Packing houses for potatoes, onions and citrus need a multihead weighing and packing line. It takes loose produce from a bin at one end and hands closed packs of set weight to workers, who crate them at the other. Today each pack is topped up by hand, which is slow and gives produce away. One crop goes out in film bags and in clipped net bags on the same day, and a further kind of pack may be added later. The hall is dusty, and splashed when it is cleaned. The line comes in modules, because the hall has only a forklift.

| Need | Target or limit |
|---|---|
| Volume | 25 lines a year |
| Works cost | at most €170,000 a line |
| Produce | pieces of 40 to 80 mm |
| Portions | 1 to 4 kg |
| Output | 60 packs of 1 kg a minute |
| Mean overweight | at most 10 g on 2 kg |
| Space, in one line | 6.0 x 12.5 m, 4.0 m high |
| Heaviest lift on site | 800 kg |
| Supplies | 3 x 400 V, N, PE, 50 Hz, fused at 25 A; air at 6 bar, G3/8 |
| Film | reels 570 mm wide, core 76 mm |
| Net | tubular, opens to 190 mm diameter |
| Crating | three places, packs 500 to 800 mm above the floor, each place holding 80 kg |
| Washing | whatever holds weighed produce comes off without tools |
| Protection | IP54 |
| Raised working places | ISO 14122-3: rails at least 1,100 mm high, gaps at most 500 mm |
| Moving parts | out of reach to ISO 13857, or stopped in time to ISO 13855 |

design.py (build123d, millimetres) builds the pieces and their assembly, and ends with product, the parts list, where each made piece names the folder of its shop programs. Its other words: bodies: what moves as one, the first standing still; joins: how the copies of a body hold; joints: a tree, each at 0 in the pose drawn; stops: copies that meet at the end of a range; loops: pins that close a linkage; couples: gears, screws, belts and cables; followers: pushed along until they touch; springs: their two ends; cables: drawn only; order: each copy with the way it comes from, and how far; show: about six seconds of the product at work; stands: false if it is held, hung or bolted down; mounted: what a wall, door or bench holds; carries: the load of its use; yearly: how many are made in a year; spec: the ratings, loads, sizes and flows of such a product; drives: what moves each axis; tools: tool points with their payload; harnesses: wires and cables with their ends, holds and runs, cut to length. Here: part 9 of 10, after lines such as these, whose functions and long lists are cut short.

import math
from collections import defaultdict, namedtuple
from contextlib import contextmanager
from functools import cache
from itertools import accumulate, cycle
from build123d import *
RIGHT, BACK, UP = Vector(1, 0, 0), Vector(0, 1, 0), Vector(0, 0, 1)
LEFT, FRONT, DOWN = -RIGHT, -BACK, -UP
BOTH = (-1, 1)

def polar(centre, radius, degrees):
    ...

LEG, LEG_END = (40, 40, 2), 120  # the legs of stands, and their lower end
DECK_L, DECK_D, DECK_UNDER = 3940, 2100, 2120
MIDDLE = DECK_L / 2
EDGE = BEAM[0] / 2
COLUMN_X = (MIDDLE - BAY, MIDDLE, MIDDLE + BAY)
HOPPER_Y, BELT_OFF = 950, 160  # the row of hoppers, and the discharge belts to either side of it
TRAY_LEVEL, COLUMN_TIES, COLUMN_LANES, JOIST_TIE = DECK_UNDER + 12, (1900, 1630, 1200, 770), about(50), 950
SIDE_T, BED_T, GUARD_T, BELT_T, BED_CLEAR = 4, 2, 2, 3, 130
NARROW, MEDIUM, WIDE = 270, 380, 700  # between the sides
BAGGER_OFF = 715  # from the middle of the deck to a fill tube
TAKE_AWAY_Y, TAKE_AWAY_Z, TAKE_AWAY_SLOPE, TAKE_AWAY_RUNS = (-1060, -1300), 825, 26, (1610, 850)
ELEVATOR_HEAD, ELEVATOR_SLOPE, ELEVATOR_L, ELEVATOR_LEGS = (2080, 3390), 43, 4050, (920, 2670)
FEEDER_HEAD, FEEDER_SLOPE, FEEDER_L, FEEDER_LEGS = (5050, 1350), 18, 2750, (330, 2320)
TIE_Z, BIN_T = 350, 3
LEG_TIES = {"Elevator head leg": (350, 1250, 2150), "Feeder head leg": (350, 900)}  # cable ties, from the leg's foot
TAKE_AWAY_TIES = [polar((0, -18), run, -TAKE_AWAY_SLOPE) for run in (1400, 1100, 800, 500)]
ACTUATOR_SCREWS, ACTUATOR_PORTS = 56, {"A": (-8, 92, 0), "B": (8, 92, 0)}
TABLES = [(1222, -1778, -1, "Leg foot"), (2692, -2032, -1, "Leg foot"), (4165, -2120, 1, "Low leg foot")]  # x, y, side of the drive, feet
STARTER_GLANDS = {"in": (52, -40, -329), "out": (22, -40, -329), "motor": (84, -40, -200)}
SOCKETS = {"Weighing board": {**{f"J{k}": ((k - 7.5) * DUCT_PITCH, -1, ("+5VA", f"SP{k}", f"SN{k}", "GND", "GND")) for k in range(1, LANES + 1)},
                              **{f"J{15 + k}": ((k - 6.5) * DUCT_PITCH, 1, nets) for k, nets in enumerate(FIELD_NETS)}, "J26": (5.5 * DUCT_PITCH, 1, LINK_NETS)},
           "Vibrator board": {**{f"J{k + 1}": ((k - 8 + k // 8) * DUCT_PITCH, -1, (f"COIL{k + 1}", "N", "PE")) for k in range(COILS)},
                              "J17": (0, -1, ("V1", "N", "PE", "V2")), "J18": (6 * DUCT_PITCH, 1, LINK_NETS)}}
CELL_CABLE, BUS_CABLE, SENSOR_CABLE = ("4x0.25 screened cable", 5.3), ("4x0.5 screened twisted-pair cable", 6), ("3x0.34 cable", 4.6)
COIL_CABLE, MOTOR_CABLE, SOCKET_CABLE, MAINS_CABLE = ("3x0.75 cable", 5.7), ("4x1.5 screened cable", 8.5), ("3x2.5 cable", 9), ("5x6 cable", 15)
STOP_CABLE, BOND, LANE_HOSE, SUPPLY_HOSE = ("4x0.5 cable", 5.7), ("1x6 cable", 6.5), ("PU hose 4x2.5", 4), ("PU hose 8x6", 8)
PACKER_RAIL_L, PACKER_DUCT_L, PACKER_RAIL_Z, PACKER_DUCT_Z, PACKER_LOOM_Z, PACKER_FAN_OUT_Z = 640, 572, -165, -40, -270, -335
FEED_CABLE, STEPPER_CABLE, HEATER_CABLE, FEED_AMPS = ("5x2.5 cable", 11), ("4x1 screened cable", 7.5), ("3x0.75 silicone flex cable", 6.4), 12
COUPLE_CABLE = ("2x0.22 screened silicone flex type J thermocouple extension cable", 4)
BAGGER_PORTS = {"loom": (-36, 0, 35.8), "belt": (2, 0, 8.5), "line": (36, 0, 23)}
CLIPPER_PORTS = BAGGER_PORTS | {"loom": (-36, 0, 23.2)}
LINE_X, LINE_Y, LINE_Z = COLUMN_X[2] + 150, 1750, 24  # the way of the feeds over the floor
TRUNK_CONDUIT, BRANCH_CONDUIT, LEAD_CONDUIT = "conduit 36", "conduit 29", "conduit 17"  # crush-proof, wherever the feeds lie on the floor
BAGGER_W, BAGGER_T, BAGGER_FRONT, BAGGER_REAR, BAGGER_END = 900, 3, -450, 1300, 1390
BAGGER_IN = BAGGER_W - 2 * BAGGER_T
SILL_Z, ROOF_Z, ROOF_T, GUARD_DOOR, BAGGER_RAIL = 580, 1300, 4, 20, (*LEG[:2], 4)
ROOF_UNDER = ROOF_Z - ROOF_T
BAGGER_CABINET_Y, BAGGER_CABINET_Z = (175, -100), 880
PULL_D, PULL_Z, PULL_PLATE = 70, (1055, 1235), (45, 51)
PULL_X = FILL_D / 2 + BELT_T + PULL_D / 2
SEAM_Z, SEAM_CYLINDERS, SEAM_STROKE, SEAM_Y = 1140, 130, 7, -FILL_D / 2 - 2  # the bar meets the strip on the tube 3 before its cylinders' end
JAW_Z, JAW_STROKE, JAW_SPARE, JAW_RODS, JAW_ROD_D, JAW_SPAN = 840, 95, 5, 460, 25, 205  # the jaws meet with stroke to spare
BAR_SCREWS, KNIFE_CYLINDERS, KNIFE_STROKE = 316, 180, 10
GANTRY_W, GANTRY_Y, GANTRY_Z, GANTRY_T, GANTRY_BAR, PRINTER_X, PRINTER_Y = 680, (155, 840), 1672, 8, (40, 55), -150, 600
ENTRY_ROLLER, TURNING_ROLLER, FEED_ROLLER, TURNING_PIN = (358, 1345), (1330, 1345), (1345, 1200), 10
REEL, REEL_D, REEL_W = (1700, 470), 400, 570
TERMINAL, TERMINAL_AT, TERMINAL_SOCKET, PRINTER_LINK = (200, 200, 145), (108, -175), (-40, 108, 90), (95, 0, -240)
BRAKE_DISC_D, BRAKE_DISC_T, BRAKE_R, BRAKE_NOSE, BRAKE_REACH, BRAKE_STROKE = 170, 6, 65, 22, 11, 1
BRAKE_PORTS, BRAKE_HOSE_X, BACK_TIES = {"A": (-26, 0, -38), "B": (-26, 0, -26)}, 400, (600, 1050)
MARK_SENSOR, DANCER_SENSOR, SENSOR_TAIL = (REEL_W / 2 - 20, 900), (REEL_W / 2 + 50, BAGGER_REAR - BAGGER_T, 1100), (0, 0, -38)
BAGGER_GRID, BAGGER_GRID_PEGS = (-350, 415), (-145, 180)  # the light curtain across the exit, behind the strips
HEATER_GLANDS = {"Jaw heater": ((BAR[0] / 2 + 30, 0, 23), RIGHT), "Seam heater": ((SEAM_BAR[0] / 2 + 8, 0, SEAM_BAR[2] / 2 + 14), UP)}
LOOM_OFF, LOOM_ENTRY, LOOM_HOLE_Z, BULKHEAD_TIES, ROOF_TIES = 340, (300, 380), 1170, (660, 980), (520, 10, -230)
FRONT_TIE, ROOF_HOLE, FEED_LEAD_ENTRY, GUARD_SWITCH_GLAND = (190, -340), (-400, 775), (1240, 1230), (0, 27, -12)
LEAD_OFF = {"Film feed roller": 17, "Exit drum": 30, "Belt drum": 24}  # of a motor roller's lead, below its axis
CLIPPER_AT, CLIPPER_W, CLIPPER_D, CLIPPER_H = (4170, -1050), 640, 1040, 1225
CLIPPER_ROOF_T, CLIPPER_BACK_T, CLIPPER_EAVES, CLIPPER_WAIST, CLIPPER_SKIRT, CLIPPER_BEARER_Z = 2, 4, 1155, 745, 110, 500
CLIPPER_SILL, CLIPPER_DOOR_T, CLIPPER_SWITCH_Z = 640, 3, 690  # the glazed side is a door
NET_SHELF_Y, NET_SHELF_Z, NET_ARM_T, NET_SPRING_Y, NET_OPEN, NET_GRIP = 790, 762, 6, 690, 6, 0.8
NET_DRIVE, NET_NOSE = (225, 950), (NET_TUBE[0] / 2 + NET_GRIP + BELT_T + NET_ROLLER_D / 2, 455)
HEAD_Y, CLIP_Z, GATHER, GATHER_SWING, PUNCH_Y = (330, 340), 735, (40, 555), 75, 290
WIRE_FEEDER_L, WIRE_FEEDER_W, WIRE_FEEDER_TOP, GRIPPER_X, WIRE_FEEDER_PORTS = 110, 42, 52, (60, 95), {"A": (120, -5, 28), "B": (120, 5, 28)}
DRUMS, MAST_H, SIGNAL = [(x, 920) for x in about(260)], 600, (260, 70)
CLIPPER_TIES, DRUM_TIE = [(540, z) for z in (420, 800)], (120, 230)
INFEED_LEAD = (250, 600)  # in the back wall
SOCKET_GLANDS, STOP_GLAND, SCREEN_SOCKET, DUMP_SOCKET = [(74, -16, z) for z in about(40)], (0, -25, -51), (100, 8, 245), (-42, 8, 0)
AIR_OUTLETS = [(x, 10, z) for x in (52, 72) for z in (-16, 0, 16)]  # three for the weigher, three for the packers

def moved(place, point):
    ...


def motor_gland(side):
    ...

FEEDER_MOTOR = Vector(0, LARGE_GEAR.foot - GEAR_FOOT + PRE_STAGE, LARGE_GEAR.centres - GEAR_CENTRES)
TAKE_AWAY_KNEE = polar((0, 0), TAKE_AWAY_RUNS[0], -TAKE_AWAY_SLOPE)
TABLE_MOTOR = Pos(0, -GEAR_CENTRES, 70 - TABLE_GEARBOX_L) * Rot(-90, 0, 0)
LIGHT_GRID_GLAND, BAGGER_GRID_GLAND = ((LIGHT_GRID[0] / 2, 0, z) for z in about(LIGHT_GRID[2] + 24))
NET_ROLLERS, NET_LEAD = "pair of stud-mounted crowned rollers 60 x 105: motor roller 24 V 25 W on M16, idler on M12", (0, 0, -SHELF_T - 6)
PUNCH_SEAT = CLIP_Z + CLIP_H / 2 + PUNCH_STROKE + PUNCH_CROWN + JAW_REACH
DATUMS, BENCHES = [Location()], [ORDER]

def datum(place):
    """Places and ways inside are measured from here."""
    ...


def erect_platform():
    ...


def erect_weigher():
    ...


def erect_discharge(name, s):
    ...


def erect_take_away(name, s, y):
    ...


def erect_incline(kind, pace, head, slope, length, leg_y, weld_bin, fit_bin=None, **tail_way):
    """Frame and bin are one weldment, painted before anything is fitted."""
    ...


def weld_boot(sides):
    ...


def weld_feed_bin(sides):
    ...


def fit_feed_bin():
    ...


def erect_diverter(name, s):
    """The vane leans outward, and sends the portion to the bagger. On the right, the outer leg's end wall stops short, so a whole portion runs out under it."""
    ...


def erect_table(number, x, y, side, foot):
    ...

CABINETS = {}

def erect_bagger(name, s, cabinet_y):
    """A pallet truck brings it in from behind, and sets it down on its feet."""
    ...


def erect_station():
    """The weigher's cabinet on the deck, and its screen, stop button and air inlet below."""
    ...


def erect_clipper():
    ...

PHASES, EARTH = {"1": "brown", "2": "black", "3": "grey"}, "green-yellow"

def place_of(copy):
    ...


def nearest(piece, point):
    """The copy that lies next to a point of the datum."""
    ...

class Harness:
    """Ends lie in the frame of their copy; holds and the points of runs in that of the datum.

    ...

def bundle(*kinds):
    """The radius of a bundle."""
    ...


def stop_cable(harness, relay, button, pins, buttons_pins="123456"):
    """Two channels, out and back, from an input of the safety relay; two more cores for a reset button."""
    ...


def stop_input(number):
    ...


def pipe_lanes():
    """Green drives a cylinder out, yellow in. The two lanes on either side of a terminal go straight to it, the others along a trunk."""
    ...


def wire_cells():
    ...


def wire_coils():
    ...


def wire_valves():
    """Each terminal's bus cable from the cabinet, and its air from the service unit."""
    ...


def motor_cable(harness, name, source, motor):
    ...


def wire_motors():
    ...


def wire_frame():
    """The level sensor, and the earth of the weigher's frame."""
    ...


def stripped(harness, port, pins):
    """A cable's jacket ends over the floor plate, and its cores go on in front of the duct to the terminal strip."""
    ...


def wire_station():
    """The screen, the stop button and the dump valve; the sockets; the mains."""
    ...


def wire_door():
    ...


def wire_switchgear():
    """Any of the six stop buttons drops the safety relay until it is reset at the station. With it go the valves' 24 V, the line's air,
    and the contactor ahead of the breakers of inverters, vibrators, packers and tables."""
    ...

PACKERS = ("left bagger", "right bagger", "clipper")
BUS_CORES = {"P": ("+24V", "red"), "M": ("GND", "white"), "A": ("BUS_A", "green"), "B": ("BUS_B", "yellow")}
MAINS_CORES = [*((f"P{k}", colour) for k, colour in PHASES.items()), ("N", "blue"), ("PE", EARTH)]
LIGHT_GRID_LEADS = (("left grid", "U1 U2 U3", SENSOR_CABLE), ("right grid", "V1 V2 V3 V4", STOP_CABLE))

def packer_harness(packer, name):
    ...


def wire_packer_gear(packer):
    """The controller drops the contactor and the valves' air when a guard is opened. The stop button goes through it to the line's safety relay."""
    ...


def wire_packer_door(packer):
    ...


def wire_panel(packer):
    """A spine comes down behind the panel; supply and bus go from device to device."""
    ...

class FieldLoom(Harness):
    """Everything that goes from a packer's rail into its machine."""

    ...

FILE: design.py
def wire_bagger(name, s):
    """Up the back of the bulkhead, and on under the roof to front and rear."""
    loom, x = FieldLoom(name), s * LOOM_OFF
    with datum(Pos(MIDDLE + s * BAGGER_OFF, HOPPER_Y - BELT_OFF)):
        bulkhead, roof = (nearest(piece, (0, 0, JAW_Z)) for piece in ("Bulkhead", "Bagger roof"))
        y, (u, v, _), (entry, level) = JAW_SPAN + BAGGER_PORTS["loom"][2] / 2, loom.where(loom.entrance), LOOM_ENTRY
        low, high = (loom.hold(f"bulkhead {k}", (x, y, z), UP, tie=bulkhead) for k, z in enumerate(BULKHEAD_TIES, 1))
        rear, middle, front = (loom.hold(f"roof {k}", (x, place, ROOF_UNDER - r), BACK, tie=roof) for k, (place, r) in enumerate(zip(ROOF_TIES, (7, 13, 12)), 1))
        across = loom.hold("roof 4", (s * FRONT_TIE[0], FRONT_TIE[1], ROOF_UNDER - 8), RIGHT, tie=roof)
        loom.bow(loom.entrance, (u, v, level), (u, entry, level), (x, entry, level), (x, y, level + 170), low, cover="braid")
        loom.run(low, high, cover="ties")
        loom.bow(high, (x, y + 5, 1060), (x, y + 110, ROOF_UNDER - 12), rear, cover="ties")
        loom.bow(high, (x, y, 1030), (x, y + 60, LOOM_HOLE_Z - 5), (x, 140, LOOM_HOLE_Z), (x, 75, ROOF_UNDER - 14), middle, cover="ties")
        loom.run(middle, front, cover="ties")
        loom.bow(front, (x, FRONT_TIE[1], ROOF_UNDER - 12), across, cover="ties")

        for k, side in enumerate(BOTH, 1):
            motor = loom.end(f"pull {k}", nearest("Pull motor", (side * PULL_X, 0, PULL_Z[1])), "M12 power", (0, 100, 0), BACK)
            loom.bow(motor, (side * PULL_X, y + 65, PULL_Z[1]), (x - 20 * s, y + 15, 1100), high)
            loom.feed("Stepper drive", " ".join(f"{k}{pin}" for pin in "1234"), STEPPER_CABLE, motor, 5, ("black", "green", "red", "blue"))
        jaw = loom.cylinder("rear jaw", "Jaw cylinder", (0, JAW_SPAN, JAW_Z))
        loom.bow(jaw, (0, y + 10, 1070), (x - 10 * s, y + 5, 1070), high)
        jaw = loom.cylinder("front jaw", "Jaw cylinder", (0, -JAW_SPAN, JAW_Z))
        loom.bow(jaw, (0, -235, JAW_Z - 120), (x, -330, JAW_Z - 120), (x, -330, ROOF_UNDER - 14), front)

        printer = loom.end("printer", nearest("Printer", (0, 0, GANTRY_Z)), "M12 power", (0, 85, -240), BACK)
        u, v, w = loom.where(printer)
        loom.bow(printer, (u, ROOF_HOLE[1], w), (*ROOF_HOLE, w), (*ROOF_HOLE, ROOF_UNDER - 70), (x, ROOF_TIES[0] + 90, ROOF_UNDER - 12), rear)
        loom.feed("Packer controller", "R1 R2 R3", COIL_CABLE, printer, 5, ("brown", "blue", "black"))
        roller = loom.end("film feed", nearest("Film feed roller axle", (0, *FEED_ROLLER)), "M8 3", (BAGGER_IN / 2, 0, -LEAD_OFF["Film feed roller"]), RIGHT)
        u, v, w = loom.where(roller)
        loom.bow(roller, (u + 50, v, w), (u + 50, *FEED_LEAD_ENTRY), (x, *FEED_LEAD_ENTRY), (x, ROOF_TIES[0] + 200, ROOF_UNDER - 8), rear)
        loom.feed("Packer controller", "F1 F2 F3", SENSOR_CABLE, roller, 2, ("brown", "blue", "black"))
        sensor = loom.end("mark", nearest("Film sensor", (*MARK_SENSOR, ROOF_Z)), "lead", SENSOR_TAIL, DOWN)
        loom.bow(sensor, (*MARK_SENSOR, ROOF_UNDER - 110), (x, ROOF_TIES[0] + 120, ROOF_UNDER - 15), rear)
        loom.feed("Packer controller", "Z1 Z2 Z3", SENSOR_CABLE, sensor, 0.05, ("brown", "blue", "black"))
        sensor = loom.end("dancer", nearest("Film sensor", DANCER_SENSOR), "lead", SENSOR_TAIL, DOWN)
        loom.bow(sensor, Vector(DANCER_SENSOR) + FRONT * 150, (x, ROOF_TIES[0] + 160, ROOF_UNDER - 25), rear)
        loom.feed("Packer controller", "Y1 Y2 Y3", SENSOR_CABLE, sensor, 0.05, ("brown", "blue", "black"))
        guard = loom.end("guard", nearest("Twin guard switch", (0, 0, ROOF_Z)), "lead", GUARD_SWITCH_GLAND, BACK)
        loom.bow(guard, (0, FRONT_TIE[1], ROOF_UNDER - 40), across)
        loom.feed("Packer controller", "G1 G2 G3 G4", STOP_CABLE, guard, 0.05, ("brown", "blue", "black", "white"))

        beyond = loom.hold("roof 5", (-s * FRONT_TIE[0], FRONT_TIE[1], ROOF_UNDER - bundle(STOP_CABLE)), RIGHT, tie=roof)
        loom.run(across, beyond)
        for side, (unit, pins, kind) in zip(BOTH, LIGHT_GRID_LEADS):
            grid, wall = (nearest(piece, (side * BAGGER_IN / 2, *BAGGER_GRID)) for piece in ("Bagger light grid", "Bagger side"))
            u, v = side * (BAGGER_IN / 2 - bundle(kind)), FRONT_TIE[1]
            end, base = loom.end(unit, grid, "lead", BAGGER_GRID_GLAND, UP), loom.hold(f"{unit} base", (u, v, JAW_Z + 60), UP, by="glue", on=wall)
            loom.run(end, base)
            loom.bow(base, (u - side * 12, v, JAW_Z + 200), (u - side * 25, v, ROOF_UNDER - 20), across if side == s else beyond)
            loom.feed("Packer controller", pins, kind, end, 0.15, ("brown", "blue", "black", "white"))
        for k, side in enumerate(BOTH, 1):
            seam = loom.cylinder(f"seam {k}", "Short cylinder", (0, -JAW_SPAN, SEAM_Z + side * SEAM_CYLINDERS / 2))
            loom.bow(seam, (0, FRONT_TIE[1] + 25, loom.where(seam).Z), (s * 80, FRONT_TIE[1], ROOF_UNDER - 20), across)
            u = side * KNIFE_CYLINDERS / 2
            knife = loom.cylinder(f"knife {k}", "Short cylinder", (u, -JAW_SPAN, JAW_Z))
            loom.run(knife, (u, -320, JAW_Z + 10), (u, -385, JAW_Z + 110), (u / 2, -370, JAW_Z + 260), (s * 100, FRONT_TIE[1], ROOF_UNDER - 30), across, slack=20)
        for k, (piece, place) in enumerate((("Jaw heater", JAW_STROKE), ("Jaw heater", -JAW_STROKE), ("Seam heater", 0)), 1):
            heater = loom.end(f"heater {k}", nearest(piece, (0, place, JAW_Z)), "lead", *HEATER_GLANDS[piece])
            _, v, w = loom.where(heater)
            bow = [(x - 30 * s, 0.9 * v - 10, w + 25), (x + 35 * s, 0.3 * v - 75, 1110)] if place else [(s * 150, v - 20, w + 40), (x - 50 * s, v - 25, w + 160)]
            loom.run(heater, *bow, (x + 5 * s, -85, ROOF_UNDER - 50), middle, slack=10)
            loom.feed("Heat controller", " ".join(f"{k}{pin}" for pin in "123"), HEATER_CABLE, heater, 2.2 if place else 1.3, ("brown", "blue", EARTH))
            loom.feed("Heat controller", f"{k}4 {k}5", COUPLE_CABLE, heater, 0.001, ("black", "white"), 4)

        brake, back = loom.pipe("brake", nearest("Reel brake", (0, *REEL)), BRAKE_PORTS, LEFT), nearest("Bagger back", (0, *REEL))
        v, w = BAGGER_REAR - BAGGER_T - bundle(LANE_HOSE, LANE_HOSE), REEL[1] - BRAKE_R
        ties = [loom.hold(f"back {k}", (BRAKE_HOSE_X, v, z), UP, tie=back) for k, z in enumerate(BACK_TIES, 1)]
        loom.bow(brake, (BRAKE_HOSE_X, v + 100, w), (BRAKE_HOSE_X, v - 60, w), ties[0])
        loom.run(*ties)
        loom.bow(ties[1], (BRAKE_HOSE_X, v - 10, ROOF_UNDER - 110), (x, ROOF_TIES[0] + 250, ROOF_UNDER - 20), rear)


def wire_terminal(name, s):
    """The printer feeds its control box."""
    lead = Harness(f"{name.capitalize()}, printer's terminal", f"@{name}")
    with datum(Pos(MIDDLE + s * BAGGER_OFF, HOPPER_Y - BELT_OFF)):
        box = lead.end("terminal", "Printer terminal-1", "M12 5", TERMINAL_SOCKET, BACK)
        printer = lead.end("printer", nearest("Printer", (0, 0, GANTRY_Z)), "M12 5", PRINTER_LINK, RIGHT)
        (x, y, z), (_, v, w) = lead.where(box), lead.where(printer)
        base = lead.hold("side", (BAGGER_IN / 2 - bundle(BUS_CABLE), v - 250, w), BACK, by="glue", on=nearest("Bagger side", (BAGGER_W / 2, 0, 0)))
        lead.run(box, (x - 30, y + 110, z + 15), (BAGGER_IN / 2 - 25, y + 220, z - 30), base)
        lead.bow(base, (BAGGER_IN / 2 - 20, v, w), printer)
    lead.cable(BUS_CABLE, printer, box, [(net, pin, pin, colour, 0.4) for pin, (net, colour) in enumerate(BUS_CORES.values(), 2)])


def belt_lead(packer):
    lead = packer_harness(packer, "belt motor")
    with datum(DATUMS[-1].inverse() * CABINETS[packer].inside):
        gland, breaker = lead.packer_gland(packer, "belt"), lead.gear(packer, "Packer breakers", "U V W E")
        lead.run(gland, breaker)
    return lead, gland, breaker


def up_leg(harness, name, leg, motor, shift):
    """From the floor up the left face of a conveyor's leg to its motor. Gives the last corner on the floor, and the lowest tie."""
    (x, y, foot), piece = place_of(leg).position, leg.rpartition("-")[0]
    x -= LEG[0] / 2 + bundle(MOTOR_CABLE)
    ties = [harness.hold(f"{name} leg {k}", (x, y, foot + z), UP, tie=leg) for k, z in enumerate(LEG_TIES[piece], 1)]
    for a, b in zip(ties, ties[1:]):
        harness.run(a, b)
    end = harness.end(name, motor, "lead", shift + motor_gland(-1), LEFT)
    u, v, w = harness.where(end)
    harness.bow(ties[-1], (x - 5, y, foot + LEG_TIES[piece][-1] + 100), (u - 85, v + (y - v) / 20, w), end)
    return (x - 30, y, LINE_Z), ties[0]


def wire_bag_belt(packer, s):
    """Under the bagger, and up the conveyor's left side."""
    lead, gland, breaker = belt_lead(packer)
    with datum(Pos(MIDDLE + s * BAGGER_OFF, TAKE_AWAY_Y[s > 0], TAKE_AWAY_Z)):
        x, floor, slope = -MEDIUM / 2 - SIDE_T - bundle(MOTOR_CABLE), LINE_Z - TAKE_AWAY_Z, Vector(0, *polar((0, 0), 1, -TAKE_AWAY_SLOPE))
        ties = [lead.hold(f"side {k}", (x, *place), slope, tie=nearest("Bag conveyor side", (x, 0, 0))) for k, place in enumerate(TAKE_AWAY_TIES, 1)]
        motor = lead.end("motor", nearest("Slow gearmotor", (x, 0, 0)), "lead", motor_gland(-1), LEFT)
        u, v, _ = lead.where(gland)
        lead.floor(gland, (u, v, floor), (x - 50, v - 150, floor), (x - 30, TAKE_AWAY_KNEE[0] + 60, floor), ties[0], cover=LEAD_CONDUIT)
        for a, b in zip(ties, ties[1:]):
            lead.run(a, b)
        u, v, w = lead.where(motor)
        lead.bow(ties[-1], lead.where(ties[-1]) - slope * 110 + LEFT * 10, (u - 90, v + 200, w - 150), (u - 90, v, w), motor)
    motor_cable(lead, "belt", breaker, motor)


def wire_clipper():
    """Under the skirt, and up inside the right wall."""
    loom, (lead, gland, breaker) = FieldLoom("clipper"), belt_lead("clipper")
    with datum(Pos(*CLIPPER_AT)):
        x, y, (u, v, _) = CLIPPER_W / 2 - CLIPPER_PORTS["loom"][2] / 2, CLIPPER_TIES[0][0], loom.where(loom.entrance)
        low, high = (loom.hold(f"wall {k}", (x, *place), UP, tie="Clipper wall-1") for k, place in enumerate(CLIPPER_TIES, 1))
        loom.bow(loom.entrance, (u, v, 60), (x - 50, y, 60), (x - 5, y, 300), low, cover="braid")
        loom.run(low, high, cover="ties")
        for k, s in enumerate(BOTH, 1):
            actuator = loom.pipe(f"gather {k}", nearest("Rotary actuator", (s * GATHER[0], HEAD_Y[1], GATHER[1])), ACTUATOR_PORTS, BACK)
            loom.bow(actuator, (s * GATHER[0], y - 40, GATHER[1]), (140, y, GATHER[1]), (x - 5, y, 560), low)
        punch = loom.cylinder("punch", "Punch cylinder", (0, PUNCH_Y, PUNCH_SEAT))
        lamp = loom.end("lamp", "Signal lamp-1", "lead", (0, 45, 0), BACK)
        loom.bow(punch, (0, 180, PUNCH_SEAT + 25), (x - 20, 180, PUNCH_SEAT), (x - 20, 200, 920), (x - 5, y, 920), high)
        loom.bow(lamp, (*SIGNAL, 940), (x - 5, y, 920), high)
        feeder = loom.pipe("wire feed", "Wire feeder-1", WIRE_FEEDER_PORTS, RIGHT)
        loom.bow(feeder, (x - 80, PUNCH_Y, loom.where(feeder).Z), (x - 50, PUNCH_Y + 60, 920), (x - 5, y, 920), high)
        guard = loom.end("guard", nearest("Guard switch", (0, CLIPPER_D, CLIPPER_SWITCH_Z)), "lead", GUARD_SWITCH_GLAND, BACK)
        _, v, w = loom.where(guard)
        base = loom.hold("back", (0, CLIPPER_D - bundle(STOP_CABLE), w), RIGHT, by="glue", on="Clipper back-1")
        loom.run(guard, base, slack=15)
        loom.bow(base, (x - 90, v, w), (x - 10, y + 60, w), low)
        loom.feed("Packer controller", "G1 G2 G3 G4", STOP_CABLE, guard, 0.05, ("brown", "blue", "black", "white"))
        under = CLIPPER_BEARER_Z - LEG[1] / 2 - bundle(STOP_CABLE)
        for k, (unit, pins, kind) in enumerate(LIGHT_GRID_LEADS, 1):
            grid = loom.end(unit, f"Light grid-{k}", "lead", LIGHT_GRID_GLAND, DOWN)
            u, v, _ = loom.where(grid)
            if u < 0:
                base = loom.hold("bearer", (-100, v, under), RIGHT, by="glue", on="Clipper bearer-1")
                loom.bow(grid, (u, v, 620), (u, v + 60, 540), (u, v + 60, under - 20), base)
                loom.bow(base, (x - 70, v + 40, under - 10), (x - 30, y - 150, 560), (x - 5, y, 560), low)
            else:
                loom.bow(grid, (u, v, 560), (x - 30, y - 150, 560), (x - 5, y, 560), low)
            loom.feed("Packer controller", pins, kind, grid, 0.15, ("brown", "blue", "black", "white"))
        loom.feed("Packer controller", "R1 R2 R3", SENSOR_CABLE, lamp, 0.05, ("brown", "blue", "black"))

        socket = (NARROW / 2, 0, -LEAD_OFF["Belt drum"])
        upper, infeed = (loom.end(name, f"Belt drum axle-{k}", "M8 3", socket, RIGHT) for k, name in enumerate(("upper belt", "infeed belt"), 1))
        _, v, w = loom.where(upper)
        loom.run(upper, (x - 70, v + 20, w), (x - 45, v + 150, w + 60), (x - 20, y - 90, 915), (x - 5, y - 15, 880), high, slack=20)
        (u, v, w), (hole, z) = loom.where(infeed), INFEED_LEAD
        base = loom.hold("infeed", (hole, CLIPPER_D + CLIPPER_BACK_T + bundle(SENSOR_CABLE), z + 250), UP, by="glue", on="Clipper back-1")
        loom.bow(infeed, (hole, v - 15, w), (hole, CLIPPER_D + 20, z + 380), base)
        loom.bow(base, (hole, CLIPPER_D + 70, z + 100), (hole, CLIPPER_D + 70, z), (hole, CLIPPER_D - 150, z), (x - 10, y + 60, z), low)
        motors = [upper, infeed]
        for hand, s in HANDS.items():
            motors.append(loom.end(f"{hand} net feed", nearest("Net roller axle", (s * NET_DRIVE[0], NET_DRIVE[1], NET_SHELF_Z)), "M8 3", NET_LEAD, DOWN))
            loom.bow(motors[-1], (s * NET_DRIVE[0], NET_DRIVE[1], z + 40), (x - 60, NET_SHELF_Y, z + 40), (x - 10, y + 60, z + 40), low)
        for output, motor, amps in zip("FWYZ", motors, (1.7, 1.7, 1.1, 1.1)):
            loom.feed("Packer controller", f"{output}1 {output}2 {output}3", SENSOR_CABLE, motor, amps, ("brown", "blue", "black"))
        drum = lead.end("drum", "Exit drum axle-1", "lead", (MEDIUM / 2, 0, -LEAD_OFF["Exit drum"]), RIGHT)
        (u, v, _), (_, y, z), x = lead.where(gland), lead.where(drum), CLIPPER_W / 2 + 2 + bundle(MOTOR_CABLE)
        tie = lead.hold("wall", (x, *DRUM_TIE), BACK, tie="Clipper wall-1")
        lead.bow(gland, (u, v, DRUM_TIE[1]), (x + 5, v - 250, DRUM_TIE[1]), tie)
        lead.bow(tie, (x, y, DRUM_TIE[1]), (x, y, z), drum)
        motor_cable(lead, "belt", breaker, drum)


def wire_table(number):
    lead = Harness(f"Table {number} motor", f"Table starter-{number}")
    starter = lead.end("starter", f"Table starter-{number}", "lead", STARTER_GLANDS["motor"], RIGHT)
    motor = lead.end("motor", f"Table gearbox-{number}", "lead", moved(TABLE_MOTOR, motor_gland(-1)), LEFT)
    lead.run(starter, motor, slack=30)
    lead.cable(MOTOR_CABLE, starter, motor, [*((f"table {k}", k, k, colour, 0.6) for k, colour in PHASES.items()), ("PE", 4, 4, EARTH)])


def wire_line():
    """From the weigher's cabinet down the rear column and over the floor. The mains pass through the packers to the tables;
    each packer has its own air and handshake; the elevator and the feeder have their inverters above."""
    line, x, z = Harness("Line feeds", f"@table {len(TABLES)}"), COLUMN_X[2] + EDGE + 13.5, LINE_Z
    _, jacket, terminals = stripped(line, "feed", "n3 e7 p4 p5 p6")
    line.wires(jacket, terminals, 2.5, FEED_AMPS, [(net, k, pin, colour) for k, (pin, (net, colour)) in enumerate(zip(("p4", "p5", "p6", "n3", "e7"), MAINS_CORES), 1)])
    y = DECK_D - EDGE + COLUMN_LANES[1]
    ties = [line.hold(f"column {k}", (x, y, height), UP, tie="Cable column-2") for k, height in enumerate(COLUMN_TIES, 1)]
    for gland, cover in (("feed gland", {}), (line.gland("line"), {"cover": "ties"})):
        u, v, _ = line.where(gland)
        line.run(gland, (u - 60, v + 20, DECK_UNDER - 10), (x + 60, y - 30, DECK_UNDER - 70), ties[0], **cover)
    for a, b in zip(ties, ties[1:]):
        line.run(a, b, cover="ties")

    glands = [line.packer_gland(packer, "line") for packer in PACKERS]
    left, right, clipper = map(line.where, glands)
    mouths = [line.hold(f"{packer} conduit", line.where(gland) + DOWN * 50, UP) for packer, gland in zip(PACKERS, glands)]
    for mouth, gland in zip(mouths, glands):
        line.run(mouth, gland)
    rear, middle, front = (line.hold(name, (LINE_X, place, z), BACK) for name, place in (("rear", LINE_Y + 100), ("middle", right.Y + 100), ("front", -150)))
    west, east = line.hold("west", (1650, LINE_Y, z), RIGHT), line.hold("east", (LINE_X + 150, clipper.Y, z), RIGHT)
    line.floor(ties[-1], (x, y, 600), (LINE_X, y, z), rear, cover=TRUNK_CONDUIT)
    line.floor(rear, (LINE_X, LINE_Y, z), west, cover=TRUNK_CONDUIT)
    line.floor(rear, middle, cover=TRUNK_CONDUIT)
    line.floor(middle, front, cover=TRUNK_CONDUIT)
    line.floor(front, (LINE_X, clipper.Y, z), east, cover=TRUNK_CONDUIT)
    line.floor(west, (left.X, LINE_Y, z), (left.X, left.Y, z), mouths[0], cover=BRANCH_CONDUIT)
    line.floor(middle, (LINE_X, right.Y, z), (right.X, right.Y, z), mouths[1], cover=BRANCH_CONDUIT)
    line.floor(east, (clipper.X, clipper.Y, z), mouths[2], cover=BRANCH_CONDUIT)

    air = line.ports("air", "Air service unit-1", "fitting", dict(zip("123", AIR_OUTLETS[3:])), BACK)
    (u, _, w), x, y = line.where(air), COLUMN_X[2] + EDGE + bundle(*[SUPPLY_HOSE] * 3), EDGE + COLUMN_LANES[1]
    tie = line.hold("station", (x, y, COLUMN_TIES[-1]), UP, tie="Cable column-1")
    line.bow(air, (u, y + 15, w), (x + 5, y, COLUMN_TIES[-1] + 130), tie)
    line.floor(tie, (x, y, 600), (LINE_X, y, z), front, cover=BRANCH_CONDUIT)

    chain = [(jacket, "")]
    for k, (packer, gland) in enumerate(zip(PACKERS, glands), 1):
        with datum(CABINETS[packer].inside):
            chain += [(line.gear(packer, "Packer breakers", " ".join(side + pin for pin in "12345")), side) for side in "io"]
            inlet, controller = line.gear(packer, "Valve block", "air"), line.gear(packer, "Packer controller", "H1 H2 H3 H4")
            for end, _ in chain[-2:]:
                line.run(gland, end)
            button = line.gear(packer, "Packer controller", "s1 s2 s3 s4")
            for end in (inlet, controller, button):
                line.bow(gland, *[(*list(line.where(node))[:2], PACKER_FAN_OUT_Z + 25) for node in (gland, end)], end)
        plug = line.plug("Weighing board", f"J{21 + k}")
        line.duct("line gland", plug)
        line.cable(STOP_CABLE, plug, controller, [(net, pin, f"H{pin}", colour, 0.05) for pin, (net, colour) in enumerate(zip(SOCKETS["Weighing board"][plug][2], ("brown", "blue", "black", "white")), 1)])
        line.hose(SUPPLY_HOSE, "blue", "air", (air, k), (inlet, "air"))
        relay = line.terminals(f"stop {k}", "Safety relay-1", stop_input(3 + k))
        line.duct("line gland", relay)
        stop_cable(line, relay, button, stop_input(3 + k), ("s1", "s2", "s3", "s4"))

    fork, corners = east, [(LINE_X + 250, clipper.Y, z)]
    for number in range(len(TABLES), 0, -1):
        ends = [line.end(f"table {number} {side}", f"Table starter-{number}", "lead", STARTER_GLANDS[side], DOWN) for side in ("in", "out")[:number]]
        u, v, _ = line.where(ends[0])
        if number > 1:
            line.floor(fork, *corners, (u, v + 330, z), fork := line.hold(f"table {number}", (u, v + 200, z), BACK), cover=LEAD_CONDUIT)
            corners = []
        for end in ends:
            line.floor(fork, *corners, (*list(line.where(end))[:2], z), end, cover=LEAD_CONDUIT)
        chain, corners = chain + [(end, "") for end in ends], [(u, v + 330, z)]
    for (a, first), (b, second) in zip(chain[::2], chain[1::2]):
        line.cable(FEED_CABLE, a, b, [(net, f"{first}{k}", f"{second}{k}", colour, FEED_AMPS * (colour != EARTH)) for k, (net, colour) in enumerate(MAINS_CORES, 1)])

    fork = line.hold("conveyors", (1540, 2850, z), BACK)
    line.floor(west, (1540, LINE_Y, z), fork, cover=BRANCH_CONDUIT)
    box, relay = line.end("bin stop", "Bin stop box-1", "lead", STOP_GLAND, DOWN), line.terminals("stop 4", "Safety relay-1", stop_input(3))
    (u, v, w), (x, y, _) = line.where(box), place_of("Short leg-2").position
    base = line.hold("feeder tail leg", (x + LEG[0] / 2 + bundle(STOP_CABLE), y, TIE_Z), UP, by="glue", on="Short leg-2")
    line.bow(box, (u + 20, v, w - 250), (x + 30, y, w - 250), base)
    line.floor(base, (x + 30, y, z), (x + 70, y - 200, z), (MIDDLE, y - 600, z), (MIDDLE, 3300, z), (1540, 3150, z), fork, cover=LEAD_CONDUIT)
    line.duct("line gland", relay)
    stop_cable(line, relay, box, stop_input(3))
    for number, (name, *motor) in enumerate((("elevator", nearest("Slow gearmotor", (MIDDLE, *ELEVATOR_HEAD)), Vector()), ("feeder", "Feeder gearmotor-1", FEEDER_MOTOR)), 4):
        line.floor(fork, *up_leg(line, name, f"{name.capitalize()} head leg-1", *motor), cover=LEAD_CONDUIT)
        inverter = line.terminals(f"inverter {number}", f"Inverter-{number}", "U V W E")
        line.duct("line gland", inverter, stiff=True)
        motor_cable(line, name, inverter, name)


# ---------------------------------------------------------------- the line

HANDS = {"left": -1, "right": 1}


def erect_line():
    erect_platform()
    for hand, s in HANDS.items():
        erect_diverter(f"{hand} diverter", s)
    for name, s in zip(("front belt", "rear belt"), BOTH):
        erect_discharge(name, s)
    erect_weigher()
    for (hand, s), y in zip(HANDS.items(), BAGGER_CABINET_Y):
        erect_bagger(f"{hand} bagger", s, y)
    erect_station()
    for (hand, s), y in zip(HANDS.items(), TAKE_AWAY_Y):
        erect_take_away(f"{hand} bag belt", s, y)
    erect_clipper()
    erect_incline("Elevator", "Slow", ELEVATOR_HEAD, ELEVATOR_SLOPE, ELEVATOR_L, ELEVATOR_LEGS, weld_boot, tail_way=[BACK * 168, UP * 10, LEFT * 800])
    erect_incline("Feeder", "Feeder", FEEDER_HEAD, FEEDER_SLOPE, FEEDER_L, FEEDER_LEGS, weld_feed_bin, fit_feed_bin)
    for number, table in enumerate(TABLES, 1):
        erect_table(number, *table)


def connect_line():
    pipe_lanes()
    wire_cells()
    wire_coils()
    wire_valves()
    wire_motors()
    wire_frame()
    wire_station()
    wire_door()
    wire_switchgear()
    for packer in PACKERS:
        with datum(CABINETS[packer].inside):
            wire_packer_gear(packer)
            wire_packer_door(packer)
            wire_panel(packer)
    for hand, s in HANDS.items():
        wire_bagger(f"{hand} bagger", s)
        wire_bag_belt(f"{hand} bagger", s)
    wire_terminal("right bagger", 1)
    wire_clipper()
    for number in range(1, len(TABLES) + 1):
        wire_table(number)
    wire_line()


erect_line()
connect_line()
